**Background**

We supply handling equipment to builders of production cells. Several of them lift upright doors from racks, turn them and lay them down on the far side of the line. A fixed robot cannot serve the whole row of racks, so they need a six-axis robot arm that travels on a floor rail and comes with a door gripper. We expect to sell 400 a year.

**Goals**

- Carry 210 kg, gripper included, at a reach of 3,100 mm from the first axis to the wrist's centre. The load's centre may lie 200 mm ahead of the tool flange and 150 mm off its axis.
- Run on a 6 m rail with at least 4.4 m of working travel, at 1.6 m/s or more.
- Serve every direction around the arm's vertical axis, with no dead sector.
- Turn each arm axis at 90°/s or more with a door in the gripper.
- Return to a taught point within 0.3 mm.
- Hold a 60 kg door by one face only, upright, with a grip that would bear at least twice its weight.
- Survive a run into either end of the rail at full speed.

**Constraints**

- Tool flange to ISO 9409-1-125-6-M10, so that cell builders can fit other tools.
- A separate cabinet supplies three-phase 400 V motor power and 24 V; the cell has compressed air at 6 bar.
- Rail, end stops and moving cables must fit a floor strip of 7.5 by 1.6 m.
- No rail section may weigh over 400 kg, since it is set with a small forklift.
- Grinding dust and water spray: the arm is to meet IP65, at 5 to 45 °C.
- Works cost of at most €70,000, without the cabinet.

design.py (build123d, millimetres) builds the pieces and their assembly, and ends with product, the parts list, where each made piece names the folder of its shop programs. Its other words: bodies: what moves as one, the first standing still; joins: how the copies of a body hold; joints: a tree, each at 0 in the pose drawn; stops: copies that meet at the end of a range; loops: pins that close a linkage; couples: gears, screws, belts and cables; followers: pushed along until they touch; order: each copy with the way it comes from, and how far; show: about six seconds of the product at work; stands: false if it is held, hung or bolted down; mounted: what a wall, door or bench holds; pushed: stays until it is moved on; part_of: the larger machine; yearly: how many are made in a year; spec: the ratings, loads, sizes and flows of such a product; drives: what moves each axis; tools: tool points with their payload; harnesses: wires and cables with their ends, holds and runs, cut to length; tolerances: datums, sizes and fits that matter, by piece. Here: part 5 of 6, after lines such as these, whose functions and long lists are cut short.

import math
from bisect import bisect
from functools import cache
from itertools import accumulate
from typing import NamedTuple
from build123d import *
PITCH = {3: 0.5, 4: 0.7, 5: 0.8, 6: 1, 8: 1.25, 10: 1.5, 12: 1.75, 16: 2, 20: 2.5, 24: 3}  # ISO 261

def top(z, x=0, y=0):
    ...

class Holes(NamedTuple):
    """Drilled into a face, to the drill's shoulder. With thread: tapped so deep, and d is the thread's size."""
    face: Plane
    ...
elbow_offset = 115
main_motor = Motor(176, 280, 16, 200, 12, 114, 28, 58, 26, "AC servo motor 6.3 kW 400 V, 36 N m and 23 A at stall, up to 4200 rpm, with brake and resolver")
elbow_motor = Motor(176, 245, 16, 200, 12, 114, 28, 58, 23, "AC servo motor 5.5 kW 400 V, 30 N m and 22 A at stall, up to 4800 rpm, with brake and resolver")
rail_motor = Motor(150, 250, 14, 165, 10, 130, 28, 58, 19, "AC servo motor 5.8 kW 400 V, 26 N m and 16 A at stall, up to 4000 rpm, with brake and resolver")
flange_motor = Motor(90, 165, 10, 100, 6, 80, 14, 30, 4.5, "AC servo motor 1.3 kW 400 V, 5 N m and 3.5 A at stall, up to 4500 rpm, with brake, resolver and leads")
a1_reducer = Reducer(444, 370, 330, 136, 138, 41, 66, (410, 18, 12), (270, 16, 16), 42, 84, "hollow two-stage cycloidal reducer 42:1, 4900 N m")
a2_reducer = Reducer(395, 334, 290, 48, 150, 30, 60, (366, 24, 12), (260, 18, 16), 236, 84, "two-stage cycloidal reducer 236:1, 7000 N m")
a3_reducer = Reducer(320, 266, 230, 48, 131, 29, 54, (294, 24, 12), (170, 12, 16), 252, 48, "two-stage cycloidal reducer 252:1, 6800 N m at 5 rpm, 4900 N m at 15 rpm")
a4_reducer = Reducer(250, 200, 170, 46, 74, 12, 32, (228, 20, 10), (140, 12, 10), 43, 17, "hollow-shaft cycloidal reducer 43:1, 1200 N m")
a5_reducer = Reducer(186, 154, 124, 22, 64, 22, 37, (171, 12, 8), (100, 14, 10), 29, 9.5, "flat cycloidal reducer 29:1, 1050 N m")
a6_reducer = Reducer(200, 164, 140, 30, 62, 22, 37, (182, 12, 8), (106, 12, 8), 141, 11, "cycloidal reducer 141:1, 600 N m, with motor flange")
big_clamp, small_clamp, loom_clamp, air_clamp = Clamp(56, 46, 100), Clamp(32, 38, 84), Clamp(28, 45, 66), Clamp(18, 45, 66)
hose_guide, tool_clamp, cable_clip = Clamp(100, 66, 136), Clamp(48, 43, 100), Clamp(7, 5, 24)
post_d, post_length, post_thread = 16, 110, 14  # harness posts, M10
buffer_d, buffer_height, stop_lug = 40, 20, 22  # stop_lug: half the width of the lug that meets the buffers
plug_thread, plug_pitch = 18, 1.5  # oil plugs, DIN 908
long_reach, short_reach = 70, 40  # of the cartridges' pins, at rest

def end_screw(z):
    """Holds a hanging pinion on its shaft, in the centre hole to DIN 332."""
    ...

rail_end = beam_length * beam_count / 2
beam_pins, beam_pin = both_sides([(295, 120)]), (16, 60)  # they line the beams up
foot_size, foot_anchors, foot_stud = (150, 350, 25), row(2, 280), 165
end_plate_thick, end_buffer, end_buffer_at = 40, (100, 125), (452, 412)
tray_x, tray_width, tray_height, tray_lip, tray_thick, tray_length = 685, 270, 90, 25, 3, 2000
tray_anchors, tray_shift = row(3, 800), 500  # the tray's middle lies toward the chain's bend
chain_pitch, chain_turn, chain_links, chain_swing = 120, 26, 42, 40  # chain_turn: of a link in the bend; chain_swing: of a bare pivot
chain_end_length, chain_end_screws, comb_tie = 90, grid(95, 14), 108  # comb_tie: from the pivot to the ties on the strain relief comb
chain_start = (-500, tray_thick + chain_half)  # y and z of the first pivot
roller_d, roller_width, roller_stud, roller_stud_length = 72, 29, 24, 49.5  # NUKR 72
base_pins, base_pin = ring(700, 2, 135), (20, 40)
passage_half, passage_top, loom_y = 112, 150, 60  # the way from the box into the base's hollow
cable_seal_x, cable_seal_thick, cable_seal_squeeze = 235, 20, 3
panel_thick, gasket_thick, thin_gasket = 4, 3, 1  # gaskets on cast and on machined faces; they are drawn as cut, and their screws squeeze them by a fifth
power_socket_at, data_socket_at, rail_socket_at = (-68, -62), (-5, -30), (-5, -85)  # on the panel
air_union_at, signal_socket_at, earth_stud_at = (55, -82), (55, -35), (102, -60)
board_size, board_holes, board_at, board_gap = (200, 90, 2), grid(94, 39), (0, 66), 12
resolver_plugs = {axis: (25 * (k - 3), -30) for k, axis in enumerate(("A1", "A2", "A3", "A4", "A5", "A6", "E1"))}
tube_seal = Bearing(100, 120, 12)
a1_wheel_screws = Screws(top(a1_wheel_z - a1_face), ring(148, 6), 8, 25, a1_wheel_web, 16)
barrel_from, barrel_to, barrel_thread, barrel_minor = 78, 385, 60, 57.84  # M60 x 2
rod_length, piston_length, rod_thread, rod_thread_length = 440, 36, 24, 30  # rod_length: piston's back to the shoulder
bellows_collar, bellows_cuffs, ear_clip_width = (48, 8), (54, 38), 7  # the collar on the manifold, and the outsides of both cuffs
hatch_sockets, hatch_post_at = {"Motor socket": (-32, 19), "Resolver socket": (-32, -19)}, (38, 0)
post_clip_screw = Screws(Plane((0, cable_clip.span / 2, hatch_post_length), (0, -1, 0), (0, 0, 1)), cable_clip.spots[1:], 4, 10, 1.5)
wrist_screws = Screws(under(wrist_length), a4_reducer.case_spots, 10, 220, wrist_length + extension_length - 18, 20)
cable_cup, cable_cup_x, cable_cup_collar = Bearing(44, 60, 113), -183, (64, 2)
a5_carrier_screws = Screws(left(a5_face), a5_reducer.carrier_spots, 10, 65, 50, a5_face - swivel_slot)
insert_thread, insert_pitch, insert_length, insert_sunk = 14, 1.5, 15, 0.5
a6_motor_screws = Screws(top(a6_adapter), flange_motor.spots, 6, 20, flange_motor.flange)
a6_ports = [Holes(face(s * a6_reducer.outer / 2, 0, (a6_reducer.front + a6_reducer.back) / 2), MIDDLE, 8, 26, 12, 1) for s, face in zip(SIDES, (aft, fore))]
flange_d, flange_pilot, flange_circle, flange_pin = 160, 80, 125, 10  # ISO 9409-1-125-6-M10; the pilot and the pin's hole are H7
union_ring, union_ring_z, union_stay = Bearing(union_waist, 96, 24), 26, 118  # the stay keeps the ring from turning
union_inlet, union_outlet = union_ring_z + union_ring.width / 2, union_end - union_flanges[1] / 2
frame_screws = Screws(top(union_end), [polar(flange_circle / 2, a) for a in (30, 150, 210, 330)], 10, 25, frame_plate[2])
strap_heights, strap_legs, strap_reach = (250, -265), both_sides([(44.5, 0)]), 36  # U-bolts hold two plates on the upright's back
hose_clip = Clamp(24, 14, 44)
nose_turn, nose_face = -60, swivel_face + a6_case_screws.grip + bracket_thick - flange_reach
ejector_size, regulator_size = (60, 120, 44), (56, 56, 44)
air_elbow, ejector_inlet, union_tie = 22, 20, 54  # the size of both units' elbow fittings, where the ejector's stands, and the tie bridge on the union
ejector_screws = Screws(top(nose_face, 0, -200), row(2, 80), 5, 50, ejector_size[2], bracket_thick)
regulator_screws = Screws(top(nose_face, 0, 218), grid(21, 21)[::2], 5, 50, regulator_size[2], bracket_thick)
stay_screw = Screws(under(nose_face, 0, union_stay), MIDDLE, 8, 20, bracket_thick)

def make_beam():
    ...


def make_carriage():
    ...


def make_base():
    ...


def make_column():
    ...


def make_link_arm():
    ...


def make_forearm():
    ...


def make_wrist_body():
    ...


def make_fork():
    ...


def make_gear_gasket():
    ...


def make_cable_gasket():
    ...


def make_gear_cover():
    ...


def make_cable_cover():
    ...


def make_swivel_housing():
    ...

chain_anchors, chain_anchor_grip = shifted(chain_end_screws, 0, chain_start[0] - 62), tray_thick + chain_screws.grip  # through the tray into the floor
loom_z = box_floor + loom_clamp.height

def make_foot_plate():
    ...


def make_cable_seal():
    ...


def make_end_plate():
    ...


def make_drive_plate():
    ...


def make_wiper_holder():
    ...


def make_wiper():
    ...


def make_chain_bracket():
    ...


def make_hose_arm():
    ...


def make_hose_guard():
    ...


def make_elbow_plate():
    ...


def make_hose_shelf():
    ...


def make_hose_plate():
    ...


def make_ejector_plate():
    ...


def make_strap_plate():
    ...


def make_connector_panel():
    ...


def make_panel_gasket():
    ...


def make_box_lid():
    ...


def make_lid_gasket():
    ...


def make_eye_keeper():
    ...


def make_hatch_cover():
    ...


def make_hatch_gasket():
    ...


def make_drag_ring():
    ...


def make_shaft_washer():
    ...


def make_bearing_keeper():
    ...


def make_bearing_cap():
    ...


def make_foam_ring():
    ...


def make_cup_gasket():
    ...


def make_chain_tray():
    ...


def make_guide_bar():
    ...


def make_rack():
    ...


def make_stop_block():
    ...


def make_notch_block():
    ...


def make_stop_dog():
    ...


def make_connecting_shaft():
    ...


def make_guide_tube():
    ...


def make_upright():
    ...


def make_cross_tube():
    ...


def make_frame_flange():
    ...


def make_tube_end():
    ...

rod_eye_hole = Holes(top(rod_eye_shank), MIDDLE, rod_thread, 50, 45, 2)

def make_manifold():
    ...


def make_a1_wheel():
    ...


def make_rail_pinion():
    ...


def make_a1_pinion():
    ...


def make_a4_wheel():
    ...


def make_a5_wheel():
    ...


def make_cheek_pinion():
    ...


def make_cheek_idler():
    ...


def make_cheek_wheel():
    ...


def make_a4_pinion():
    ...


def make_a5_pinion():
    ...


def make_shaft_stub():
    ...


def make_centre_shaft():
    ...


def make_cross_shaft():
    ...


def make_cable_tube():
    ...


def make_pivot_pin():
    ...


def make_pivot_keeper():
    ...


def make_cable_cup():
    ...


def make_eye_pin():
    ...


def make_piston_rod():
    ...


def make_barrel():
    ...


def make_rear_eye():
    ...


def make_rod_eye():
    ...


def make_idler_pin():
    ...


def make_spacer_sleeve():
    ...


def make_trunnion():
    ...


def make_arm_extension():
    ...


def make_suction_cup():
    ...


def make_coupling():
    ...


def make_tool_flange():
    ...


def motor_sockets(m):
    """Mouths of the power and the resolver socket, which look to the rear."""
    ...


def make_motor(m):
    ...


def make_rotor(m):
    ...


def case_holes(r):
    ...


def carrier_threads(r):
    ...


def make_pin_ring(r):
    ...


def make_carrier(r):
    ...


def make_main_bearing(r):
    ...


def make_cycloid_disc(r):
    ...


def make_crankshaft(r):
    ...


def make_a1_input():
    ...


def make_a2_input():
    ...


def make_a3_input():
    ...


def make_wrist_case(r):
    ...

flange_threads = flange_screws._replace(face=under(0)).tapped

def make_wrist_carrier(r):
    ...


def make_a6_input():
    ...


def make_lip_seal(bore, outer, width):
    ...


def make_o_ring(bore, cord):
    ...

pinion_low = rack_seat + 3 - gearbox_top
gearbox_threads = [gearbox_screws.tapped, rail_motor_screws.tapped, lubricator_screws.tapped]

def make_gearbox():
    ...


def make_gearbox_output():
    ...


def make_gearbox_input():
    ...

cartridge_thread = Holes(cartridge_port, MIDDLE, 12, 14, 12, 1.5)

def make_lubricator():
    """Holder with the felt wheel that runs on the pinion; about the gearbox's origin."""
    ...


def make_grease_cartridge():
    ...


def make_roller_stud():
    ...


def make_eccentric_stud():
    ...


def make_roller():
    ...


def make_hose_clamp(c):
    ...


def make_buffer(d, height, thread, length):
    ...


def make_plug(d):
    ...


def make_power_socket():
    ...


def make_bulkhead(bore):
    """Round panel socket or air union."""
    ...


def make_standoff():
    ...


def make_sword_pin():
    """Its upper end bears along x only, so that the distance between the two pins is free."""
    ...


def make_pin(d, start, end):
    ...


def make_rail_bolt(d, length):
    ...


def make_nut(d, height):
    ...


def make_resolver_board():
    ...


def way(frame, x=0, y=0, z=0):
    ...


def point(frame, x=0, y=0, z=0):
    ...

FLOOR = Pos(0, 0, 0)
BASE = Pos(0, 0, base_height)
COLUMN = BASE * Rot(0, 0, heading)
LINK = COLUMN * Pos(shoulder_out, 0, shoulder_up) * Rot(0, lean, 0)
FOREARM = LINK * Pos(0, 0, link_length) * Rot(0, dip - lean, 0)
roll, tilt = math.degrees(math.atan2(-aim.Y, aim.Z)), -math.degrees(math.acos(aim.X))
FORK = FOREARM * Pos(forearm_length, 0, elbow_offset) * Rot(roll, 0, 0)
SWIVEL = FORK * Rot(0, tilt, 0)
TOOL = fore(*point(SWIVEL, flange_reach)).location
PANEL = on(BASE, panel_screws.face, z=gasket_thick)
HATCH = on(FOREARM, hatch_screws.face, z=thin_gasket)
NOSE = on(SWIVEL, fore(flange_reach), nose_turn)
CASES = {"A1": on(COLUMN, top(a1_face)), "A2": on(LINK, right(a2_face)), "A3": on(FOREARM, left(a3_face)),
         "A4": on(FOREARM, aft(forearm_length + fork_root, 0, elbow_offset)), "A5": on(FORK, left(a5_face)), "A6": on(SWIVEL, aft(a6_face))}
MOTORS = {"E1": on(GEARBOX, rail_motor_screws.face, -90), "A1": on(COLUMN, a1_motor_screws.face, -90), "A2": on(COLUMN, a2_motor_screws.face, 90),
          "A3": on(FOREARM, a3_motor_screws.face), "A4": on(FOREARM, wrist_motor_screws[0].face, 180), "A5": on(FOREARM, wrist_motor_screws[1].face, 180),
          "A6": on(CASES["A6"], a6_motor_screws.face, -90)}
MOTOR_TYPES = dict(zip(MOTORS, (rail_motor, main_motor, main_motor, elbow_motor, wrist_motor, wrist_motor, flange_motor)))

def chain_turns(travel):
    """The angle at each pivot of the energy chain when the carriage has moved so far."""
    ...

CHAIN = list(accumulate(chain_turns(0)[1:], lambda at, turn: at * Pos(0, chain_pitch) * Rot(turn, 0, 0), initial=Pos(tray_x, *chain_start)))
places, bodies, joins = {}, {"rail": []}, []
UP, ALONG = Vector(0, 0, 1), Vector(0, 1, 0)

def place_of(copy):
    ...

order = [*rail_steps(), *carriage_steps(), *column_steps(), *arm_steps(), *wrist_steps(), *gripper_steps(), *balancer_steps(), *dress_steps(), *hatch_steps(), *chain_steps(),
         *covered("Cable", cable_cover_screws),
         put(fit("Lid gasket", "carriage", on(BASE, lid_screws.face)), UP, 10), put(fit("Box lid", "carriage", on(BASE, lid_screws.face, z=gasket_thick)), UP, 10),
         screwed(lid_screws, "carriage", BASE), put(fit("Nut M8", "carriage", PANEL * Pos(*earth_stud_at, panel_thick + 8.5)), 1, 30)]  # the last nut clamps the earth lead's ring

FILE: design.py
# Rated: the motor's torque through the gearing at about 80%, or the reducer's rating at low speed where that is less.
drives = [{"joint": axis, "by": [f"{axis} motor-1", f"{axis} rotor-1"], "rated": rated, "peak": peak, "speed": speed, "brake": True, **({"with": "A4"} if axis == "A5" else {})}
          for axis, rated, peak, speed in (("E1", 4400, 11000, 1890), ("A1", 4900, 12000, 105), ("A2", 6800, 17000, 101), ("A3", 6000, 12000, 107),
                                           ("A4", 1180, 2900, 140), ("A5", 1050, 2600, 113), ("A6", 560, 1400, 180))]


# ---------------------------------------------------------------- wiring
# The cabinet stands apart and is left out. It holds the seven inverters, the brake outputs, and the stop circuit that cuts them.
#   400 V three-phase from the inverters: A1 and A2 23 A, A3 22 A, A4 and A5 7 A, A6 3.5 A by the motor cable and the arm harness; E1 16 A by its own cable
#   24 V from the brake outputs, 1 A a brake, beside each motor's phases
#   24 V 0.3 A and RS-485 by the data cable to the resolver board, which feeds and reads all seven resolvers and winding sensors
#   24 V 0.3 A, two valve outputs and one input by the signal cable and the dress pack to the ejector; air at 6 bar beside it, through the filter regulator
#   vacuum from the ejector through the rotary union into the gripper's frame, and so to the four cups

MOTOR_LEADS = {"A1": (4, 23), "A2": (4, 23), "A3": (4, 22), "A4": (1, 7), "A5": (1, 7), "A6": (0.5, 3.5), "E1": (4, 16)}  # mm2, amps at stall
CORE_COLOURS = ("white", "brown", "green", "yellow", "grey", "pink", "blue", "red", "black")
DATA_NETS, TOOL_NETS = ("+24V", "GND", "RS_A", "RS_B"), ("IO_24V", "SUCK", "IO_0V", "HOLDING", "BLOW")
ARM_AXES = list(CASES)
ANGLED_PLUGS = {"A3": (0.7, 0, -0.7), "A4": (0, 0, -1), "A5": (0, 0, -1)}  # the way their cables leave, on the forearm
ejector_ports, socket_mouth = nose_face + ejector_size[2] / 2, panel_thick + 18
ejector_side, ejector_y, regulator_y = ejector_size[0] / 2, ejector_screws.face.origin.Y, regulator_screws.face.origin.Y


def resolver_pins(axis):
    """Four twisted pairs, and the drain wire of their screen."""
    return ["EXC", "GND", f"{axis}_S3", f"{axis}_S1", f"{axis}_KTY", "GND", f"{axis}_S2", f"{axis}_S4", "SHIELD"]


def motor_leads(axis):
    """Net, pin at the base, pin at the motor, colour, mm2 and amps."""
    size, amps = MOTOR_LEADS[axis]
    first = 6 * ARM_AXES.index(axis) if axis in ARM_AXES else 0
    leads = [("U", "black", size, amps), ("V", "brown", size, amps), ("PE", "green-yellow", size, 0), ("BRAKE", "red", 0.5, 1), ("BRAKE_0V", "blue", 0.5, 1), ("W", "grey", size, amps)]
    return [("PE" if net == "PE" else f"{axis}_{net}", first + pin, pin, *rest) for pin, (net, *rest) in enumerate(leads, 1)]


def signal_cable(nets, start, end, size=0.14):
    cores = [[net, f"{end} {k}" if start == "cabinet" else str(k), str(k), colour, 0.3] for k, (net, colour) in enumerate(zip(nets, CORE_COLOURS), 1)]
    return {"kind": f"{len(nets)}x{size} screened robot cable", "from": start, "to": end, "cores": cores}


def screened_pairs(nets, start, end):
    """A signal cable's pairs, each in its own served screen and thin PTFE jacket, for tight bends."""
    cores = signal_cable(nets, start, end)["cores"]
    return [{"kind": "2x0.14 screened PTFE robot cable", "d": 2.3, "from": start, "to": end, "cores": cores[k:k + 2]} for k in range(0, len(cores), 2)]


def air_hose(start, end):
    return {"kind": "PU hose", "d": 12, "from": start, "to": end}


def motor_cable(axes, d, end):
    larger = {4: 6, 1: 1.5} if len(axes) > 1 else {}  # many loaded cores under one jacket take the next size
    cores = [[net, f"{end} {pin}", str(pin), f"{colour} {larger.get(size, size)} mm2", amps] for axis in axes for net, pin, _, colour, size, amps in motor_leads(axis)]
    # A hybrid cable: each core has the section that it lists, from 0.5 to 6 mm2
    return {"kind": f"{len(cores)}x2.5 screened chain cable 600 V", "d": d, "from": "cabinet", "to": end, "cores": cores}


def lead_end(copy, by, frame, at, out=(0, 0, 1), **more):
    return {"on": copy, "by": by, "at": point(frame, *at), "out": way(frame, *out), **more}


def motor_plugs(axis):
    angled = {"exit": way(FOREARM, *ANGLED_PLUGS[axis])} if axis in ANGLED_PLUGS else {}
    return {f"{axis} {name}": lead_end(f"{axis} motor-1", by, MOTORS[axis], at, keyed="by length and label", **angled)
            for name, by, at in zip(("power", "resolver"), ("M23 6", "M17 9"), motor_sockets(MOTOR_TYPES[axis]))}


def hatch_ends(kinds, side, **more):
    """At both sockets of the forearm's cover: outside (1) or inside (-1)."""
    return {name: lead_end(copy, by, HATCH, (*at, 18 * side), (0, 0, side), **more)
            for name, copy, by, at in zip(("A6 power", "A6 resolver"), ("Motor socket-1", "Resolver socket-2"), kinds, hatch_sockets.values())}


def motor_wire(size, colour):
    return f"{size} mm2 {colour} PTFE flex 600 V"


def in_clamp(copy, clamp):
    return {"by": copy, "at": point(place_of(copy), z=clamp.height), "along": way(place_of(copy), y=1)}


def tied(copy, frame, at, along):
    return {"tie": copy, "at": point(frame, *at), "along": way(frame, *along)}


def via(frame, *points):
    return [point(frame, *p) for p in points]


def braided(*run):
    return {"via": list(run), "cover": "braid"}


arm_harness = {
    "name": "Arm harness", "after": "@hatch",
    "ends": {"socket": lead_end("Power socket-1", "solder", PANEL, (*power_socket_at, -14), (0, 0, -1),
                                pins={str(k + 1): point(PANEL * Pos(*power_socket_at), 7 * (k % 4 - 1.5), 7 * (k // 4 - 4), -14) for k in range(36)}),
             **{f"board {axis}": {"board": "Resolver board-1", "ref": f"J{k}", "keyed": "by label", "after": "@panel"} for k, axis in enumerate(ARM_AXES, 1)},
             **{name: plug for axis in ARM_AXES[:5] for name, plug in motor_plugs(axis).items()},
             **hatch_ends(("M17 6", "M17 9"), 1)},
    "holds": {"base": in_clamp("Loom clamp-1", loom_clamp), "bay": tied("Harness post-1", COLUMN, (-23, 10, 570), (0, 0, 1)),
              "tail": tied("Harness post-2", COLUMN, (-444, -175, 695), (0, -1, 0)), "hose arm": in_clamp("Harness clamp-1", small_clamp),
              "hub": in_clamp("Harness clamp-2", small_clamp),
              "side": in_clamp("Harness clamp-3", small_clamp), "elbow": tied("Elbow plate-1", FOREARM, (165, 140, -143), (-1, 0, 0))},
    "runs": [["socket", 140, "base"],
             *([f"board {axis}", 330, *via(BASE, (350, x, 215), (385, x / 2 - 28, 125)), "base"] for axis, (x, _) in list(resolver_plugs.items())[:6]),
             braided("base", 790, *via(BASE, (cable_seal_x, -loom_y, loom_z), (190, -50, 62), (70, -30, 80), (-5, -15, 180), (-15, -5, 420)), "bay"),
             braided("bay", 425, *via(COLUMN, (-15, 25, 730), (20, 90, 800)), "A1 power"), ["bay", 345, *via(COLUMN, (-15, 20, 700), (15, 65, 765)), "A1 resolver"],
             braided("bay", 615, *via(COLUMN, (10, 60, 690), (110, 100, 700), (130, 270, 680), (180, 310, 670)), "A2 power"),
             ["bay", 585, *via(COLUMN, (10, 60, 675), (105, 100, 670), (125, 255, 640), (175, 295, 625)), "A2 resolver"],
             {"via": ["bay", 635, *via(COLUMN, (-80, 10, 700), (-200, 10, 735), (-370, -35, 710)), "tail",
                      740, *via(COLUMN, (-420, -325, 680), (-335, -410, 560), (-210, -395, 410)), "hose arm",
                      630, *via(COLUMN, (170, -365, 385), (320, -325, 480)), "hub",
                      2000, *via(LINK, (10, -315, 300), (0, -300, 900), (10, -250, 1200), (25, -300, 1290)), *via(FOREARM, (60, -370, 80), (220, -300, 175), (370, -175, 135)), "side",
                      840, *via(FOREARM, (595, -135, 70), (605, -75, -20), (510, 30, -75), (340, 135, -125)), "elbow"], "cover": "conduit 26"},
             braided("elbow", 220, "A3 power"), ["elbow", 175, "A3 resolver"],
             *(braided("elbow", length, *via(FOREARM, (0, 125, -135), (-130, 90, -70), (-260, (y + 60) / 2, 30)), end)
               for end, y, length in (("A4 power", -82, 685), ("A4 resolver", -36, 655), ("A5 power", 38, 640), ("A5 resolver", 84, 630))),
             braided("elbow", 470, *via(FOREARM, (110, 170, -110), (160, 240, -20), (280, 250, 60)), "A6 power"),
             ["elbow", 520, *via(FOREARM, (100, 175, -110), (150, 250, 0), (280, 260, 100)), "A6 resolver"]],
    "wires": [[net, f"socket.{start}", f"{axis} power.{pin}", motor_wire(size, colour), amps] for axis in ARM_AXES for net, start, pin, colour, size, amps in motor_leads(axis)],
    "cables": [signal_cable(resolver_pins(axis), f"board {axis}", f"{axis} resolver") for axis in ARM_AXES]}

# The A6 motor's own leads, in one sleeve: the resolver's are single screened pairs, with one drain wire for their screens. A4 twists the 810 mm between the post and the cable cup,
# and A5 a loop that lies round its axis under the cable cover.
wrist_harness = {
    "name": "Wrist harness", "after": "@wrist",
    "ends": {**hatch_ends(("solder", "solder"), -1, pitch=1.8), "motor": lead_end("A6 motor-1", "lead", SWIVEL, (0, 3 - flange_motor.side / 2, 0), (0, -1, 0), pitch=1.5)},
    "holds": {"post": {**in_clamp("Cable clip-2", cable_clip), "after": "@hatch"}, "cheek": in_clamp("Cable clip-1", cable_clip)},
    "runs": [["A6 power", 136, "post"], ["A6 resolver", 130, "post"],
             braided("post", 988, *via(FOREARM, *((x, 0, elbow_offset) for x in (900, 1000, 1180, 1215))), *via(FORK, (cable_cup_x + 12, -35, 0), (cable_cup_x + 12, -85, 0)), "cheek",
                     380, *via(FORK, (-85, -108, 12), (-40, -111, 52), (15, -111, 62), (58, -112, 28), (52, -116, -20), (18, -119, -16), (0, -92, 0), (0, -78, 0)), "motor")],
    "wires": [*([net, f"A6 power.{pin}", f"motor.{pin + 9}", motor_wire(size, colour), amps] for net, _, pin, colour, size, amps in motor_leads("A6")),
              ["SHIELD", "A6 resolver.9", "motor.9", "0.14 mm2 black PTFE flex"]],
    "cables": screened_pairs(resolver_pins("A6")[:8], "A6 resolver", "motor")}

dress_pack = {
    "name": "Dress pack", "after": "Harness post-2",
    "ends": {"air": lead_end("Air union-1", "fitting", PANEL, (*air_union_at, -14), (0, 0, -1)), "signals": lead_end("Signal socket-1", "solder", PANEL, (*signal_socket_at, -14), (0, 0, -1)),
             "regulator": lead_end("Filter regulator-1", "fitting", NOSE, (-regulator_size[0] / 2, regulator_y, ejector_ports), (-1, 0, 0)),
             "ejector": lead_end("Ejector-1", "M12 5", NOSE, (ejector_side, ejector_y - 25, ejector_ports + 10), (1, 0, 0), exit=way(NOSE, 0, 0.8, 0.6))},
    "holds": {"base": in_clamp("Air line clamp-1", air_clamp), "bay": tied("Harness post-1", COLUMN, (18, 24, 570), (0, 0, 1)),
              "tail": tied("Harness post-2", COLUMN, (-487, -175, 725), (0, -1, 0)), "union": tied("Union ring-1", NOSE, (union_tie + 4, 0, union_inlet + 10), (0, -1, 0)),
              **{name: in_clamp(f"Hose clamp-{k}", big_clamp) for k, name in enumerate(("hose arm", "link foot", "link head", "forearm", "elbow"), 1)},
              "tool": in_clamp("Tool hose clamp-1", tool_clamp)},
    "runs": [["air", 135, "base"], ["signals", 150, "base"],
             braided("base", 765, *via(BASE, (cable_seal_x, loom_y, loom_z), (190, 55, 62), (80, 40, 85), (22, 15, 180), (22, 8, 420)), "bay",
                     720, *via(COLUMN, (-40, -45, 720), (-200, -50, 775), (-420, -65, 750)), "tail",
                     845, *via(COLUMN, (-465, -355, 710), (-370, -480, 560), (-220, -495, 415)), "hose arm"),
             {"via": ["hose arm", 720, *via(COLUMN, (190, -490, 400), (330, -470, 560)), "link foot", 887, *via(LINK, (0, -452, 600)), "link head",
                      1150, *via(LINK, (60, -480, 1230), (280, -500, 1300)), *via(FOREARM, (570, -290, 250)), "forearm", 650, *via(FOREARM, (630, 170, 270), (520, 350, 270)), "elbow"],
              "cover": "conduit 45"},
             # The last length slides through the guide: the loop behind the elbow pays out what A4 and A5 ask, and the reel draws it back.
             {"via": ["elbow", 2700, *via(FOREARM, (50, 400, 268), (-170, 335, 260), (-275, 160, 268), (-215, 0, 295), (-50, -70, 325), (150, -40, 340), (310, 32, 340), (450, 64, 340),
                                          (750, 140, 340), (1080, 85, 350), (1250, -10, 400)), "tool"], "cover": "conduit 38"},
             ["tool", 340, *via(NOSE, (-25, 380, -15), (-95, 330, 15), (-115, 255, 0)), "regulator"],
             ["tool", 445, *via(NOSE, (15, 368, -10), (50, 280, 35), (66, 100, 44)), "union", 240, "ejector"]],
    "cables": [air_hose("air", "regulator"), signal_cable(TOOL_NETS, "signals", "ejector", 0.34)]}


def tool_hose(name, kind, d, start, end, *run, **holds):
    return {"name": name, "after": "Harness post-2", "ends": {"in": start, "out": end}, "holds": holds, "runs": [["in", *run, "out"]], "cables": [{"kind": kind, "d": d, "from": "in", "to": "out"}]}


tool_hoses = [
    tool_hose("Ejector hose", "black PU hose", 12, lead_end("Filter regulator-1", "fitting", NOSE, (regulator_size[0] / 2 + air_elbow / 2, regulator_y - air_elbow / 2, ejector_ports), (0, -0.94, 0.34)),
              lead_end("Ejector-1", "fitting", NOSE, (ejector_side + air_elbow / 2, ejector_y + ejector_inlet + air_elbow / 2, ejector_ports), (0, 0.94, 0.34)),
              225, "union", 185, union=tied("Union ring-1", NOSE, (union_tie + 7, 0, union_inlet - 2), (0, -1, 0))),
    tool_hose("Union hose", "black vacuum hose", 20, lead_end("Ejector-1", "fitting", NOSE, (-ejector_side, -190, ejector_ports), (-1, 0, 0)),
              lead_end("Union ring-1", "fitting", NOSE, (-union_ring.outer / 2 - 6, 0, union_inlet), (-1, 0, 0)), 330, *via(NOSE, (-180, -95, 12))),
    tool_hose("Vacuum hose", "black vacuum hose", hose_clip.bore, lead_end("Union shaft-1", "fitting", TOOL, (0, flange_d / 2, union_outlet - 4), (0, 1, 0)),
              lead_end("Vacuum fitting-1", "fitting", place_of("Vacuum fitting-1"), (0, 0, 26)),
              171, "strap", 550, *via(TOOL, (10, 400, 72), (0, 540, 80), (-70, 590, 105), (-145, 555, 130)), strap=in_clamp("Hose clip-1", hose_clip)),
    tool_hose("Gauge hose", "black PU hose", 8, lead_end("Union shaft-1", "fitting", TOOL, (0, -flange_d / 2, union_outlet), (0, -1, 0)),
              lead_end("Vacuum gauge-1", "fitting", place_of("Vacuum gauge-1"), (0, 26, hose_clip.height), (0, 1, 0)), 165)]

under_carriage = via(FLOOR, (590, -215, 375), (450, -185, 370), (360, -250, 410))
rail_harness = {
    "name": "Rail cables", "after": "Box lid-1",
    "ends": {"cabinet": {"by": "open", "at": [tray_x, tray_shift - rail_end, 26], "out": ALONG}, **motor_plugs("E1"),
             "motors": lead_end("Power socket-1", "heavy-duty 36", PANEL, (*power_socket_at, panel_thick + 28), row=UP, exit=-ALONG, amps=25, mm2=6),
             "data": lead_end("Data socket-1", "M17 4", PANEL, (*data_socket_at, socket_mouth)), "rail resolver": lead_end("Resolver socket-1", "M17 9", PANEL, (*rail_socket_at, socket_mouth)),
             "signals": lead_end("Signal socket-1", "M17 5", PANEL, (*signal_socket_at, socket_mouth)), "air": lead_end("Air union-1", "fitting", PANEL, (*air_union_at, socket_mouth)),
             "earth": lead_end("Hexagon bolt M8x25-1", "ring M8", PANEL, (*earth_stud_at, panel_thick + 7), (0, -1, 0), row=way(PANEL, z=1))},
    "holds": {"tray": tied("Chain fixed end-1", place_of("Chain fixed end-1"), (0, -comb_tie, -10), (0, 1, 0)),
              "bracket": tied("Chain moving end-1", place_of("Chain moving end-1"), (0, -comb_tie, -10), (0, 1, 0))},
    "runs": [{"via": ["cabinet", rail_end - tray_shift + chain_start[0] - comb_tie + 2, "tray"], "cover": "ties"},
             {"via": ["tray", chain_links * chain_pitch + 2 * comb_tie, *(point(at, 0, chain_pitch / 2) for at in CHAIN), "bracket"], "chain": True},
             ["bracket", 900, *via(FLOOR, (690, -150, 470), (620, -370, 590)), "motors"],
             *(["bracket", length, *via(FLOOR, (715, y - 70, 540), (660, y - 20, z - 10)), end]
               for end, y, z, length in (("data", -5, 750, 560), ("rail resolver", -5, 695, 545), ("signals", 55, 745, 530), ("air", 55, 700, 540))),
             ["bracket", 440, *via(FLOOR, (650, 10, 510), (560, 90, 620), (490, 102, 655)), "earth"],
             *(["bracket", 870, *via(FLOOR, (750, -80, 450), (730, -210, 400)), *under_carriage, end] for end in motor_plugs("E1"))],
    "wires": [["PE", "cabinet.PE", "earth.1", "16 mm2 green-yellow flex"]],
    "cables": [motor_cable(ARM_AXES, 27, "motors"), motor_cable(["E1"], 12, "E1 power"), signal_cable(DATA_NETS, "cabinet", "data", 0.34), signal_cable(TOOL_NETS, "cabinet", "signals", 0.34),
               signal_cable(resolver_pins("E1"), "rail resolver", "E1 resolver"), air_hose("cabinet", "air")]}


def board_lead(name, socket, at, ref, nets, length, *points):
    return {"name": name, "after": "Resolver board-1", "ends": {"socket": lead_end(socket, "solder", PANEL, (*at, -14), (0, 0, -1), pitch=2), "board": {"board": "Resolver board-1", "ref": ref}},
            "runs": [{"via": ["socket", length, *via(PANEL, *points), "board"], "cover": "twisted"}],
            "wires": [[net, f"socket.{k}", f"board.{k}", f"AWG26 {colour}", 0.3] for k, (net, colour) in enumerate(zip(nets, CORE_COLOURS), 1)]}


harnesses = [arm_harness, wrist_harness, dress_pack, *tool_hoses, rail_harness, board_lead("Data lead", "Data socket-1", data_socket_at, "J8", DATA_NETS, 115, (0, 3, -55)),
             board_lead("Rail resolver lead", "Resolver socket-1", rail_socket_at, "J7", resolver_pins("E1"), 245, (20, -50, -55), (65, 60, -55))]

show_run, show_steps, show_crest = -1440, 12, (21, 25)
lifted = {"A1": 6, "A2": -4, "A3": -3, "A4": 2, "A5": -6, "A6": 0}
laid_down = {"A1": 119, "A2": 37, "A3": -22, "A4": 180 - roll, "A5": -50 - tilt, "A6": 90}


def travelling(start, end, shares):
    """The carriage runs while the arm turns; the chain rolls along link by link."""
    moves = []
    for share in shares:
        eased = share * share * (3 - 2 * share)
        chain = {f"chain {k}": now - drawn for k, (now, drawn) in enumerate(zip(chain_turns(share * show_run), chain_turns(0)), 1) if k not in show_crest}
        moves.append({"move": {"E1": share * show_run, **{axis: start[axis] + eased * (end[axis] - start[axis]) for axis in start}, **chain}, "seconds": 0.2, "steady": True})
    return moves


shares = [k / show_steps for k in range(show_steps + 1)]
show = [{"move": lifted, "seconds": 0.7}, *travelling(lifted, laid_down, shares[1:]), {"move": {"A2": 43, "A3": -25, "A5": -47 - tilt}, "seconds": 0.6},
        {"move": laid_down, "seconds": 0.5}, *travelling(lifted, laid_down, shares[-2::-1]), {"move": dict.fromkeys(lifted, 0), "seconds": 0.7}]

# ---------------------------------------------------------------- list of pieces

GREEN, BLACK, GREY, SLATE = "#56b82e paint", "#1b1b1d paint", "#55564f paint", "#33403d paint"
IRON, STEEL, GEAR_STEEL, LIGHT_ALLOY = "ductile iron", "mild steel S235", "alloy steel 42CrMo4", "aluminium A356"
pieces = {}


def made(material, finish, *names):
    pieces.update({name: {"folder": name.lower().replace(" ", "_"), "material": material, "finish": finish} for name in names})


def bought(name, sold_as, finish=None, grams=None, material="steel C45", threads=None):
    details = {"finish": finish, "grams": grams, "material": finish and material, "threads": threads}
    pieces[name] = {"bought": sold_as, **{k: v for k, v in details.items() if v}}


def thread(male, d, pitch, start, end):
    return [{"male": male, "d": d, "pitch": pitch, "from": [0, 0, start], "to": [0, 0, end]}]


def tapped(*patterns):
    return [{"male": False, "d": h.d, "pitch": h.pitch, "from": point(h.face.location, *spot), "to": point(h.face.location, *spot, -h.thread)} for h in patterns for spot in h.spots]


made(IRON, GREY, "Beam")
made(IRON, GREEN, "Carriage", "Column", "Link arm", "Forearm", "Fork")
made(IRON, BLACK, "Base")
made(IRON, SLATE, "Wrist body")
made("aluminium 6061-T6", SLATE, "Arm extension")
made(LIGHT_ALLOY, GREEN, "Swivel housing", "Gear cover", "Cable cover")
made("steel C45", "bright steel", "Guide bar", "Rack", "Idler pin", "Trunnion", "Spacer sleeve", "Notch block")
made("steel C45", "blackened steel", "Cable tube", "Stop dog")
made(GEAR_STEEL, "bright steel", "Rail pinion", "A1 pinion", "A1 wheel", "A4 pinion", "A5 pinion", "A4 wheel", "A5 wheel", "Cheek pinion", "Cheek idler", "Cheek wheel",
     "Centre shaft", "Cross shaft", "Coupling", "Pivot pin", "Eye pin")
made(GEAR_STEEL, "blackened steel", "Tool flange")
made("structural steel S355", "bright steel", "Connecting shaft", "Shaft stub")
made(GEAR_STEEL, "chrome", "Piston rod")
made("structural steel S355", "chrome", "Guide tube")
made("structural steel S355", "blackened steel", "Drag ring")
made("structural steel S355", BLACK, "Barrel", "Manifold", "Rear eye", "Rod eye", "Hose guard")
made("structural steel S355", GREY, "Foot plate", "End plate", "Stop block", "Drive plate")
made(STEEL, BLACK, "Chain bracket", "Hose arm", "Elbow plate", "Hose shelf", "Eye keeper", "Pivot keeper")
made(STEEL, "blackened steel", "Connector panel", "Box lid", "Hatch cover")  # black zinc: it conducts, so that their screws bond them and the castings to earth
made(STEEL, "zinc steel", "Wiper holder", "Hose plate", "Ejector plate", "Strap plate", "Bearing cap", "Bearing keeper", "Shaft washer")
made(STEEL, GREEN, "Upright", "Cross tube", "Tube end", "Frame flange")
made("galvanised steel DX51D", "zinc steel", "Chain tray")
made("aluminium 6061-T6", "aluminium", "Cable cup")
made("aluminium 6061-T6", GREEN, "Suction cup")
made("rubber NBR", "black rubber", "Panel gasket", "Lid gasket", "Gear gasket", "Cable gasket", "Cup gasket", "Hatch gasket")
made("foam", "#6b4f2a plastic", "Foam ring")
made("foam", "black rubber", "Cable seal")
made("felt", "#b9ac8a plastic", "Wiper")
made("FR4", "green plastic", "Resolver board")
pieces["Piston rod"]["threads"] = thread(True, rod_thread, 2, 4, rod_thread_length)
pieces["Rod eye"]["threads"] = tapped(rod_eye_hole)
pieces["Rear eye"]["threads"] = thread(True, barrel_thread, 2, barrel_from + 4, barrel_from + 20)
pieces["Barrel"]["threads"] = thread(False, barrel_thread, 2, barrel_from, barrel_from + 22)

for axis, m in MOTOR_TYPES.items():
    bought(f"{axis} motor", f"{m.name}, {axis}", "#242426 paint", 720 * m.kg)
    bought(f"{axis} rotor", f"{m.name}, {axis}", "bright steel", 280 * m.kg, threads=tapped(end_screw(-m.reach).tapped) * (m is main_motor))
reducers = dict(zip(CASES, (a1_reducer, a2_reducer, a3_reducer, a4_reducer, a5_reducer, a6_reducer)))
for axis, r in reducers.items():
    bought(f"{axis} O-ring", f"ORING {r.body - 5}x3")
    if axis in ("A1", "A2", "A3"):
        bought(f"{axis} pin ring", r.name, GREEN, 270 * r.kg)
        bought(f"{axis} carrier", r.name, "blackened steel", 440 * r.kg, threads=tapped(carrier_threads(r)))
        bought(f"{axis} output seal", r.name, "black rubber", 2 * r.kg, "rubber FKM")
        for part, share in (("main bearing", 18), ("cycloid disc", 85), ("crankshaft", 19), ("input", 80 if axis == "A1" else 10)):
            bought(f"{axis} {part}", r.name, "bright steel", share * r.kg, "bearing steel 100Cr6", tapped(a1_wheel_screws.tapped) * ((axis, part) == ("A1", "input")))
    else:
        bought(f"{axis} case", r.name, SLATE if axis == "A4" else GREEN, 380 * r.kg, threads={"A4": tapped(case_holes(a4_reducer)._replace(thread=wrist_screws.wall)), "A6": tapped(a6_motor_screws.tapped, *a6_ports)}.get(axis))
        bought(f"{axis} carrier", r.name, "blackened steel", 560 * r.kg, threads=tapped(flange_threads) * (axis == "A6"))
        bought(f"{axis} input", r.name, "bright steel", 60 * r.kg, "bearing steel 100Cr6")
gearbox_name = "bevel planetary gearbox 10:1, 300 N m, with keyed hollow input"
chain_name = f"energy chain 56 x 222, pitch {chain_pitch}, radius 250, {chain_links} links with pivoting end brackets"
bought("Gearbox", gearbox_name, "#242426 paint", 19000, threads=tapped(*gearbox_threads))
bought("Gearbox output", gearbox_name, "bright steel", 4200, threads=tapped(end_screw(pinion_low).tapped))
bought("Gearbox input", gearbox_name, "bright steel", 1800)
for stud_name, name, sold_as in (("Roller stud", "Track roller", "track roller bearing NUKR 72"), ("Eccentric stud", "Eccentric roller", "track roller bearing NUKRE 72")):
    bought(stud_name, sold_as, "bright steel", 420, "bearing steel 100Cr6", thread(True, roller_stud, 1.5, -24.5, -roller_stud_length))
    bought(name, sold_as, "bright steel", 600, "bearing steel 100Cr6")
bought("Sword pin", "hardened and ground diamond pin 20 x 40, shank r6, head f7 with two lands of 3", "bright steel", 80)
for name in ("Chain link", "Chain fixed end", "Chain moving end"):
    bought(name, chain_name, "black plastic", 400, "PA6-GF30")
for name, sold_as, grams in (("Shaft bearing", "ball bearing 61906-2RS, 30 x 47 x 9", 50), ("Pinion bearing", "sealed deep groove ball bearing 20 x 47 x 14", 105),
                             ("Trunnion bearing", "ball bearing 61816-2RS, 80 x 100 x 10", 150),
                             ("Pivot bearing", "sealed needle bearing 45 x 68 x 40", 480), ("Eye bearing", "sealed needle bearing 40 x 55 x 40 with a wide inner ring", 280)):
    bought(f"{name} inner", sold_as, "bright steel", 0.35 * grams, "bearing steel 100Cr6")
    bought(f"{name} outer", sold_as, "bright steel", 0.65 * grams, "bearing steel 100Cr6")
for side in ("inner", "outer"):
    bought(f"Idler bearing {side}", "BEARING 6203")  # of the sealed kind
bought("Bevel gear", "mitre gear module 2.5, 30 teeth, hardened, bore 30", "bright steel", 480, "case-hardening steel 16MnCr5")
bought("Lubricator", "felt lubricating wheel with holder", "#4a4a4c paint", 1100, "aluminium 6061-T6", tapped(cartridge_thread))
bought("Grease cartridge", "automatic grease cartridge 120 cm3", "#a9a9ab plastic", 300, "PA6", thread(True, 12, 1.5, 0, -10))
bought("Hose clamp", "hinged holder for corrugated conduit 45", "black plastic", 170, "PA6-GF30")
bought("Tool hose clamp", "hinged holder for corrugated conduit 38", "black plastic", 155, "PA6-GF30")
bought("Hose guide", "sliding holder for corrugated conduit, bore 100", "black plastic", 230, "PA6-GF30")
bought("Hose reel", "spring retractor reel, 40 N over 1.2 m of steel cord, with a collar for conduit 38", "black plastic", 520, "PA6-GF30")
bought("Cable clip", "P-clip 7", "black plastic", 1, "PA6")
bought("Harness clamp", "hinged holder for corrugated conduit 26", "black plastic", 120, "PA6-GF30")
bought("Loom clamp", "hinged cable holder, 28 across", "black plastic", 70, "PA6-GF30")
bought("Air line clamp", "hinged cable holder, 18 across", "black plastic", 60, "PA6-GF30")
bought("Harness post", "cable tie post 16 x 110, M10", "zinc steel", 190, threads=thread(True, 10, 1.5, 0, -post_thread))
bought("Clip post", "spacer post 16 x 100, stud M10, tapped M4", "zinc steel", 170, threads=thread(True, 10, 1.5, 0, -post_thread) + tapped(post_clip_screw.tapped))
bought("Axis buffer", "polyurethane stop buffer 40 x 20, one stud M8", "black rubber", 50, "TPU", thread(True, 8, 1.25, 0, -12))
bought("End buffer", "elastomer crane buffer 100 x 125, 2.5 kJ in 80 mm, one stud M16", "black rubber", 1300, "TPU", thread(True, 16, 2, 0, -30))

for name, reach in (("Gauge cartridge", long_reach), ("Short gauge cartridge", short_reach)):
    bought(name, f"mastering gauge cartridge M12x1.5 with sprung pin {reach} and cap", "blackened steel", 35, threads=thread(True, 12, 1.5, 0, -12))
bought("Filling coupling", "self-closing filling and bleeding coupling M12x1.5 with cap, 630 bar", "zinc steel", 60, threads=thread(True, 12, 1.5, 0, -12))
bought("Burst disc", "burst disc plug M12x1.5, opens at 330 bar", "zinc steel", 35, threads=thread(True, 12, 1.5, 0, -12))
bought("Breather", "sintered breather filter M5", "bronze", 3, "sintered bronze", thread(True, 5, 0.8, 0, -5))
bought("Oil plug", "magnetic screw plug M18x1.5 with captive seal", "zinc steel", 32, threads=thread(True, plug_thread, plug_pitch, 0, -12))
bought("Filling plug", "screw plug M12x1.5 with captive seal, 400 bar", "zinc steel", 15, threads=thread(True, 12, 1.5, 0, -12))
bought("Taper plug", "taper screw plug DIN 906, M12x1.5", "zinc steel", 6, threads=thread(True, 12, 1.5, 0, -8))
bought("Large taper plug", "taper screw plug DIN 906, M18x1.5", "zinc steel", 14, threads=thread(True, plug_thread, plug_pitch, 0, -8))
bought("Small taper plug", "taper screw plug DIN 906, M8x1", "zinc steel", 2.5, threads=thread(True, 8, 1, 0, -8))
bought("Thread insert", "solid steel thread insert M10, outside M14x1.5, 15 long, for class 12.9 screws", "blackened steel", 8, GEAR_STEEL,
       thread(True, insert_thread, insert_pitch, insert_length, 0) + thread(False, a5_carrier_screws.d, PITCH[a5_carrier_screws.d], insert_length, 0))
bought("Blanking plug", "screw plug M18x1.5 with captive seal", "zinc steel", 30, threads=thread(True, plug_thread, plug_pitch, 0, -12))
bought("Grommet", "split membrane grommet for a 52 mm bore", "black rubber", 8, "rubber NBR")
bought("Wave spring", "crest-to-crest wave spring 16 x 11, 9 free, 5 fitted, 40 N", "bright steel", 1.5, "spring steel")
bought("Accumulator", "diaphragm accumulator 0.95 l, 330 bar", BLACK, 4800, threads=thread(True, plug_thread, plug_pitch, 0, -12))
bought("Pressure gauge", "pressure gauge 63, 0 to 400 bar, back entry", "stainless steel", 200, "stainless steel 304", thread(True, 12, 1.5, 0, -11))
bought("Bellows", "rod bellows 84 x 32, 100 to 350 long, with two sieve vents", "black rubber", 110, "rubber NBR")
bought("Eye shim", "shim ring DIN 988, 40 x 50 x 1.8", "bright steel", 10)
bought("Thrust washer", "plain bronze thrust washer 62 x 90 x 2", "bronze", 58, "phosphor bronze")
bought("Rod bush", "wrapped bronze bush 32 x 36 x 20", "bronze", 36, "phosphor bronze")
bought("Rod seal", "hydraulic rod seal 32 x 42 x 8, 400 bar", "black rubber", 5, "rubber NBR")
bought("Tube seal", "rotary shaft seal 100 x 120 x 12", "black rubber", 60, "rubber FKM")
bought("Piston seal", "hydraulic piston seal 56 x 46 x 8 with anti-extrusion rings, 400 bar", "black rubber", 8, "rubber NBR")
bought("Guide band", "bronze-filled piston guide tape 6 x 1.5, cut for a 56 mm bore", "#7a5a3a plastic", 4, "PTFE")
pieces["Guide band"]["flexible"] = True
bought("Guide seal", "rotary shaft seal 17 x 23 x 3", "black rubber", 1.3, "rubber FKM")
bought("Pinion seal", "rotary shaft seal 20 x 40 x 7", "black rubber", 11, "rubber FKM")
bought("Centre seal", "rotary shaft seal 30 x 42 x 7", "black rubber", 9, "rubber FKM")
bought("Guide bush", "flanged plastic plain bush 17 x 20 x 6", "black plastic", 1.5, "acetal (POM)")
bought("Edge bush", "edge protection bush for a 14 mm tube", "black plastic", 0.5, "PA6")
bought("Power socket", "heavy-duty bulkhead socket, 36 contacts, 25 A 690 V", "#8a8d90 paint", 320, "aluminium A380")
for name, contacts in (("Data socket", "4 contacts, 3.6 A 60 V"), ("Signal socket", "5 contacts, 3.6 A 60 V"), ("Resolver socket", "9 contacts, 3.6 A 60 V"), ("Motor socket", "6 contacts, 14 A 630 V")):
    bought(name, f"panel socket M17, {contacts}", "nickel", 45, "brass C360", thread(True, 20, 1.5, -panel_thick, -panel_thick - 14))
bought("Air union", "bulkhead union for 12 mm hose", "nickel", 50, "brass C360", thread(True, 20, 1.5, -panel_thick, -panel_thick - 14))
bought("Panel nut", "lock nut M20x1.5", "nickel", 8, "brass C360", thread(False, 20, 1.5, 0, 5))
bought("Standoff", "hexagon standoff M3 x 12, male and female", "nickel", 3, "brass C360", thread(True, 3, 0.5, 0, -panel_thick) + thread(False, 3, 0.5, board_gap, board_gap - 7))
bought("Vacuum fitting", "hose nipple M18x1.5 with strainer", "nickel", 35, "brass C360", thread(True, plug_thread, plug_pitch, 0, -9))
bought("Ejector", "compact vacuum ejector with valves, non-return valve and pressure switch, 24 V 5 W", "aluminium", 560, "aluminium 6061-T6")
bought("Filter regulator", "compressed air filter regulator G3/8 with gauge, 0.5 to 8 bar", "#8a8d90 paint", 420, "aluminium A380")
bought("Vacuum gauge", "vacuum gauge 40, -1 to 0 bar, side entry, stud M5", "black plastic", 60, "ABS", thread(True, 5, 0.8, 0, -6))
union_name = "rotary union for robot flanges to ISO 9409-1-125, one vacuum passage 16, 2500 N m in bending"
bought("Union shaft", union_name, "nickel", 5800, threads=tapped(frame_screws.tapped))
bought("Union ring", union_name, "aluminium", 400, "aluminium 6061-T6", tapped(stay_screw.tapped))
bought("U-bolt", "square U-bolt M8 for 80 mm tube", "zinc steel", 125, threads=[{**t, "male": True} for t in tapped(Holes(top(strap_reach), strap_legs, 8, 0, strap_reach))])
bought("Hose clip", "P-clip 24", "black plastic", 3, "PA6")
for name, d in zip(("Collar clamp", "Cuff clamp"), bellows_cuffs):
    bought(name, f"stepless ear clip {d} x {ear_clip_width}", "stainless steel", 8, "stainless steel 304")
bought("Key", "round-ended shaft key 6 x 6, 14 long", "bright steel", 3.6)
bought("Circlip 17", "external circlip for a 17 mm shaft", "blackened steel", 0.8, "spring steel")
bought("Circlip 20", "external circlip for a 20 mm shaft", "blackened steel", 1.3, "spring steel")
bought("Circlip 40", "internal circlip for a 40 mm bore", "blackened steel", 4.7, "spring steel")
for name, d, grip in (("Floor anchor", 16, foot_size[2]), ("Tray anchor", 8, tray_thick), ("Chain anchor", 6, chain_anchor_grip)):
    bought(name, f"floor anchor screw M{d}; its length in the cell's floor is left off", "zinc steel", threads=thread(True, d, PITCH[d], 0, -grip))
    pieces[name]["hosted"] = True
for name, sold_as in (("Levelling stud", f"ROD M24x{foot_stud}"), ("Nut M24", "ISO4032 M24"), ("Nut M20", "ISO4032 M20"), ("Nut M10", "ISO4032 M10"), ("Nut M8", "ISO4032 M8"), ("Roller nut", "ISO4035 M24x1.5"),
                      ("Washer M24", "ISO7089 M24"), ("Base pin", "ISO2338 20x40"), ("Beam pin", "ISO2338 16x60"), ("Wrist pin", "ISO2338 8x20"), ("Flange pin", "ISO2338 10x24"), ("Set screw", "ISO4026 M5x5")):
    bought(name, sold_as)
for name in places:
    kind, _, size = name.rpartition(" M")
    if kind in ("Cap screw", "Hexagon bolt"):
        bought(name, f"{'ISO4762' if kind == 'Cap screw' else 'ISO4017'} M{size}")
    elif name.startswith("O-ring"):
        bought(name, name.replace("O-ring", "ORING"))
    elif kind == "Rail bolt":
        d, length = map(int, size.split("x"))
        bought(name, f"hexagon bolt with captive washer M{size}, class 10.9", "zinc steel", threads=thread(True, d, PITCH[d], 0, -length))

if __name__ == "__main__":
    assembly = Compound(children=[
        *[at * make_foot_plate() for at in places["Foot plate"]],  # Foot plate
        *[at * make_beam() for at in places["Beam"]],  # Beam
        *[at * make_guide_bar() for at in places["Guide bar"]],  # Guide bar
        *[at * make_rack() for at in places["Rack"]],  # Rack
        *[at * make_carriage() for at in places["Carriage"]],  # Carriage
        *[at * make_rail_pinion() for at in places["Rail pinion"]],  # Rail pinion
        *[at * make_shaft_washer() for at in places["Shaft washer"]],  # Shaft washer
        *[at * make_drive_plate() for at in places["Drive plate"]],  # Drive plate
        *[at * make_wiper() for at in places["Wiper"]],  # Wiper
        *[at * make_wiper_holder() for at in places["Wiper holder"]],  # Wiper holder
        *[at * make_end_plate() for at in places["End plate"]],  # End plate
        *[at * make_a1_wheel() for at in places["A1 wheel"]],  # A1 wheel
        *[at * make_column() for at in places["Column"]],  # Column
        *[at * make_connector_panel() for at in places["Connector panel"]],  # Connector panel
        *[at * make_resolver_board() for at in places["Resolver board"]],  # Resolver board
        *[at * make_base() for at in places["Base"]],  # Base
        *[at * make_cable_tube() for at in places["Cable tube"]],  # Cable tube
        *[at * make_panel_gasket() for at in places["Panel gasket"]],  # Panel gasket
        *[at * make_a1_pinion() for at in places["A1 pinion"]],  # A1 pinion
        *[at * make_pivot_pin() for at in places["Pivot pin"]],  # Pivot pin
        *[at * make_link_arm() for at in places["Link arm"]],  # Link arm
        *[at * make_forearm() for at in places["Forearm"]],  # Forearm
        *[at * make_swivel_housing() for at in places["Swivel housing"]],  # Swivel housing
        *[at * make_tool_flange() for at in places["Tool flange"]],  # Tool flange
        *[at * make_cross_shaft() for at in places["Cross shaft"]],  # Cross shaft
        *[at * make_trunnion() for at in places["Trunnion"]],  # Trunnion
        *[at * make_cheek_idler() for at in places["Cheek idler"]],  # Cheek idler
        *[at * make_centre_shaft() for at in places["Centre shaft"]],  # Centre shaft
        *[at * make_a4_wheel() for at in places["A4 wheel"]],  # A4 wheel
        *[at * make_a5_wheel() for at in places["A5 wheel"]],  # A5 wheel
        *[at * make_fork() for at in places["Fork"]],  # Fork
        *[at * make_bearing_keeper() for at in places["Bearing keeper"]],  # Bearing keeper
        *[at * make_idler_pin() for at in places["Idler pin"]],  # Idler pin
        *[at * make_cheek_pinion() for at in places["Cheek pinion"]],  # Cheek pinion
        *[at * make_cheek_wheel() for at in places["Cheek wheel"]],  # Cheek wheel
        *[at * make_gear_gasket() for at in places["Gear gasket"]],  # Gear gasket
        *[at * make_gear_cover() for at in places["Gear cover"]],  # Gear cover
        *[at * make_wrist_body() for at in places["Wrist body"]],  # Wrist body
        *[at * make_spacer_sleeve() for at in places["Spacer sleeve"]],  # Spacer sleeve
        *[at * make_a4_pinion() for at in places["A4 pinion"]],  # A4 pinion
        *[at * make_a5_pinion() for at in places["A5 pinion"]],  # A5 pinion
        *[at * make_bearing_cap() for at in places["Bearing cap"]],  # Bearing cap
        *[at * make_guide_tube() for at in places["Guide tube"]],  # Guide tube
        *[at * make_connecting_shaft() for at in places["Connecting shaft"]],  # Connecting shaft
        *[at * make_shaft_stub() for at in places["Shaft stub"]],  # Shaft stub
        *[at * make_coupling() for at in places["Coupling"]],  # Coupling
        *[at * make_upright() for at in places["Upright"]],  # Upright
        *[at * make_frame_flange() for at in places["Frame flange"]],  # Frame flange
        *[at * make_cross_tube() for at in places["Cross tube"]],  # Cross tube
        *[at * make_tube_end() for at in places["Tube end"]],  # Tube end
        *[at * make_hose_plate() for at in places["Hose plate"]],  # Hose plate
        *[at * make_ejector_plate() for at in places["Ejector plate"]],  # Ejector plate
        *[at * make_strap_plate() for at in places["Strap plate"]],  # Strap plate
        *[at * make_arm_extension() for at in places["Arm extension"]],  # Arm extension
        *[at * make_cup_gasket() for at in places["Cup gasket"]],  # Cup gasket
        *[at * make_suction_cup() for at in places["Suction cup"]],  # Suction cup
        *[at * make_foam_ring() for at in places["Foam ring"]],  # Foam ring
        *[at * make_piston_rod() for at in places["Piston rod"]],  # Piston rod
        *[at * make_manifold() for at in places["Manifold"]],  # Manifold
        *[at * make_barrel() for at in places["Barrel"]],  # Barrel
        *[at * make_rear_eye() for at in places["Rear eye"]],  # Rear eye
        *[at * make_rod_eye() for at in places["Rod eye"]],  # Rod eye
        *[at * make_pivot_keeper() for at in places["Pivot keeper"]],  # Pivot keeper
        *[at * make_eye_pin() for at in places["Eye pin"]],  # Eye pin
        *[at * make_eye_keeper() for at in places["Eye keeper"]],  # Eye keeper
        *[at * make_hose_arm() for at in places["Hose arm"]],  # Hose arm
        *[at * make_hose_guard() for at in places["Hose guard"]],  # Hose guard
        *[at * make_elbow_plate() for at in places["Elbow plate"]],  # Elbow plate
        *[at * make_hose_shelf() for at in places["Hose shelf"]],  # Hose shelf
        *[at * make_chain_tray() for at in places["Chain tray"]],  # Chain tray
        *[at * make_chain_bracket() for at in places["Chain bracket"]],  # Chain bracket
        *[at * make_cable_gasket() for at in places["Cable gasket"]],  # Cable gasket
        *[at * make_cable_cover() for at in places["Cable cover"]],  # Cable cover
        *[at * make_lid_gasket() for at in places["Lid gasket"]],  # Lid gasket
        *[at * make_box_lid() for at in places["Box lid"]],  # Box lid
        *[at * make_notch_block() for at in places["Notch block"]],  # Notch block
        *[at * make_stop_block() for at in places["Stop block"]],  # Stop block
        *[at * make_stop_dog() for at in places["Stop dog"]],  # Stop dog
        *[at * make_drag_ring() for at in places["Drag ring"]],  # Drag ring
        *[at * make_cable_cup() for at in places["Cable cup"]],  # Cable cup
        *[at * make_hatch_gasket() for at in places["Hatch gasket"]],  # Hatch gasket
        *[at * make_hatch_cover() for at in places["Hatch cover"]],  # Hatch cover
        *[at * make_cable_seal() for at in places["Cable seal"]],  # Cable seal
        *[at * make_rail_bolt(16, foot_size[2]) for at in places["Floor anchor"]],  # Floor anchor
        *[at * make_pin(24, -foot_stud, 0) for at in places["Levelling stud"]],  # Levelling stud
        *[at * make_roller_stud() for at in places["Roller stud"]],  # Roller stud
        *[at * make_roller() for at in places["Track roller"]],  # Track roller
        *[at * make_nut(roller_stud, 12) for at in places["Roller nut"]],  # Roller nut
        *[at * make_eccentric_stud() for at in places["Eccentric stud"]],  # Eccentric stud
        *[at * make_roller() for at in places["Eccentric roller"]],  # Eccentric roller
        *[at * make_gearbox() for at in places["Gearbox"]],  # Gearbox
        *[at * make_gearbox_output() for at in places["Gearbox output"]],  # Gearbox output
        *[at * make_gearbox_input() for at in places["Gearbox input"]],  # Gearbox input
        *[at * make_motor(rail_motor) for at in places["E1 motor"]],  # E1 motor
        *[at * make_rotor(rail_motor) for at in places["E1 rotor"]],  # E1 rotor
        *[at * make_lubricator() for at in places["Lubricator"]],  # Lubricator
        *[at * make_grease_cartridge() for at in places["Grease cartridge"]],  # Grease cartridge
        *[at * make_pin(base_pin[0], 0, base_pin[1]) for at in places["Base pin"]],  # Base pin
        *[at * make_sword_pin() for at in places["Sword pin"]],  # Sword pin
        *[at * make_pin(beam_pin[0], 0, beam_pin[1]) for at in places["Beam pin"]],  # Beam pin
        *[at * make_buffer(*end_buffer, 16, 30) for at in places["End buffer"]],  # End buffer
        *[at * make_pin_ring(a1_reducer) for at in places["A1 pin ring"]],  # A1 pin ring
        *[at * make_lip_seal(a1_reducer.carrier, a1_reducer.carrier + 16, 10) for at in places["A1 output seal"]],  # A1 output seal
        *[at * make_carrier(a1_reducer) for at in places["A1 carrier"]],  # A1 carrier
        *[at * make_main_bearing(a1_reducer) for at in places["A1 main bearing"]],  # A1 main bearing
        *[at * make_cycloid_disc(a1_reducer) for at in places["A1 cycloid disc"]],  # A1 cycloid disc
        *[at * make_crankshaft(a1_reducer) for at in places["A1 crankshaft"]],  # A1 crankshaft
        *[at * make_a1_input() for at in places["A1 input"]],  # A1 input
        *[at * make_o_ring(a1_reducer.body - 5, 3) for at in places["A1 O-ring"]],  # A1 O-ring
        *[at * make_o_ring(200, 3) for at in places["O-ring 200x3"]],  # O-ring 200x3
        *[at * make_power_socket() for at in places["Power socket"]],  # Power socket
        *[at * make_bulkhead(0) for at in places["Data socket"]],  # Data socket
        *[at * make_bulkhead(0) for at in places["Signal socket"]],  # Signal socket
        *[at * make_bulkhead(0) for at in places["Resolver socket"]],  # Resolver socket
        *[at * make_bulkhead(0) for at in places["Motor socket"]],  # Motor socket
        *[at * make_bulkhead(5) for at in places["Air union"]],  # Air union
        *[at * make_nut(20, 5) for at in places["Panel nut"]],  # Panel nut
        *[at * make_standoff() for at in places["Standoff"]],  # Standoff
        *[at * make_lip_seal(*tube_seal) for at in places["Tube seal"]],  # Tube seal
        *[at * make_hose_clamp(loom_clamp) for at in places["Loom clamp"]],  # Loom clamp
        *[at * make_hose_clamp(air_clamp) for at in places["Air line clamp"]],  # Air line clamp
        *[at * make_motor(main_motor) for at in places["A1 motor"]],  # A1 motor
        *[at * make_rotor(main_motor) for at in places["A1 rotor"]],  # A1 rotor
        *[at * make_o_ring(120, 3) for at in places["O-ring 120x3"]],  # O-ring 120x3
        *[at * make_plug(plug_thread) for at in places["Oil plug"]],  # Oil plug
        *[at * make_buffer(buffer_d, buffer_height, 8, 12) for at in places["Axis buffer"]],  # Axis buffer
        *[at * make_pin_ring(a2_reducer) for at in places["A2 pin ring"]],  # A2 pin ring
        *[at * make_lip_seal(a2_reducer.carrier, a2_reducer.carrier + 16, 10) for at in places["A2 output seal"]],  # A2 output seal
        *[at * make_carrier(a2_reducer) for at in places["A2 carrier"]],  # A2 carrier
        *[at * make_main_bearing(a2_reducer) for at in places["A2 main bearing"]],  # A2 main bearing
        *[at * make_cycloid_disc(a2_reducer) for at in places["A2 cycloid disc"]],  # A2 cycloid disc
        *[at * make_crankshaft(a2_reducer) for at in places["A2 crankshaft"]],  # A2 crankshaft
        *[at * make_o_ring(a2_reducer.body - 5, 3) for at in places["A2 O-ring"]],  # A2 O-ring
        *[at * make_pin_ring(a3_reducer) for at in places["A3 pin ring"]],  # A3 pin ring
        *[at * make_lip_seal(a3_reducer.carrier, a3_reducer.carrier + 16, 10) for at in places["A3 output seal"]],  # A3 output seal
        *[at * make_carrier(a3_reducer) for at in places["A3 carrier"]],  # A3 carrier
        *[at * make_main_bearing(a3_reducer) for at in places["A3 main bearing"]],  # A3 main bearing
        *[at * make_cycloid_disc(a3_reducer) for at in places["A3 cycloid disc"]],  # A3 cycloid disc
        *[at * make_crankshaft(a3_reducer) for at in places["A3 crankshaft"]],  # A3 crankshaft
        *[at * make_o_ring(a3_reducer.body - 5, 3) for at in places["A3 O-ring"]],  # A3 O-ring
        *[at * make_plug(12) for at in places["Filling plug"]],  # Filling plug
        *[at * make_motor(main_motor) for at in places["A2 motor"]],  # A2 motor
        *[at * make_rotor(main_motor) for at in places["A2 rotor"]],  # A2 rotor
        *[at * make_a2_input() for at in places["A2 input"]],  # A2 input
        *[at * make_motor(elbow_motor) for at in places["A3 motor"]],  # A3 motor
        *[at * make_rotor(elbow_motor) for at in places["A3 rotor"]],  # A3 rotor
        *[at * make_a3_input() for at in places["A3 input"]],  # A3 input
        *[at * make_wrist_case(a6_reducer) for at in places["A6 case"]],  # A6 case
        *[at * make_wrist_carrier(a6_reducer) for at in places["A6 carrier"]],  # A6 carrier
        *[at * make_a6_input() for at in places["A6 input"]],  # A6 input
        *[at * make_o_ring(a6_reducer.body - 5, 3) for at in places["A6 O-ring"]],  # A6 O-ring
        *[at * make_motor(flange_motor) for at in places["A6 motor"]],  # A6 motor
        *[at * make_rotor(flange_motor) for at in places["A6 rotor"]],  # A6 rotor
        *[at * make_o_ring(82, 2) for at in places["O-ring 82x2"]],  # O-ring 82x2
        *[at * make_o_ring(155, 2) for at in places["O-ring 155x2"]],  # O-ring 155x2
        *[at * make_o_ring(115, 2) for at in places["O-ring 115x2"]],  # O-ring 115x2
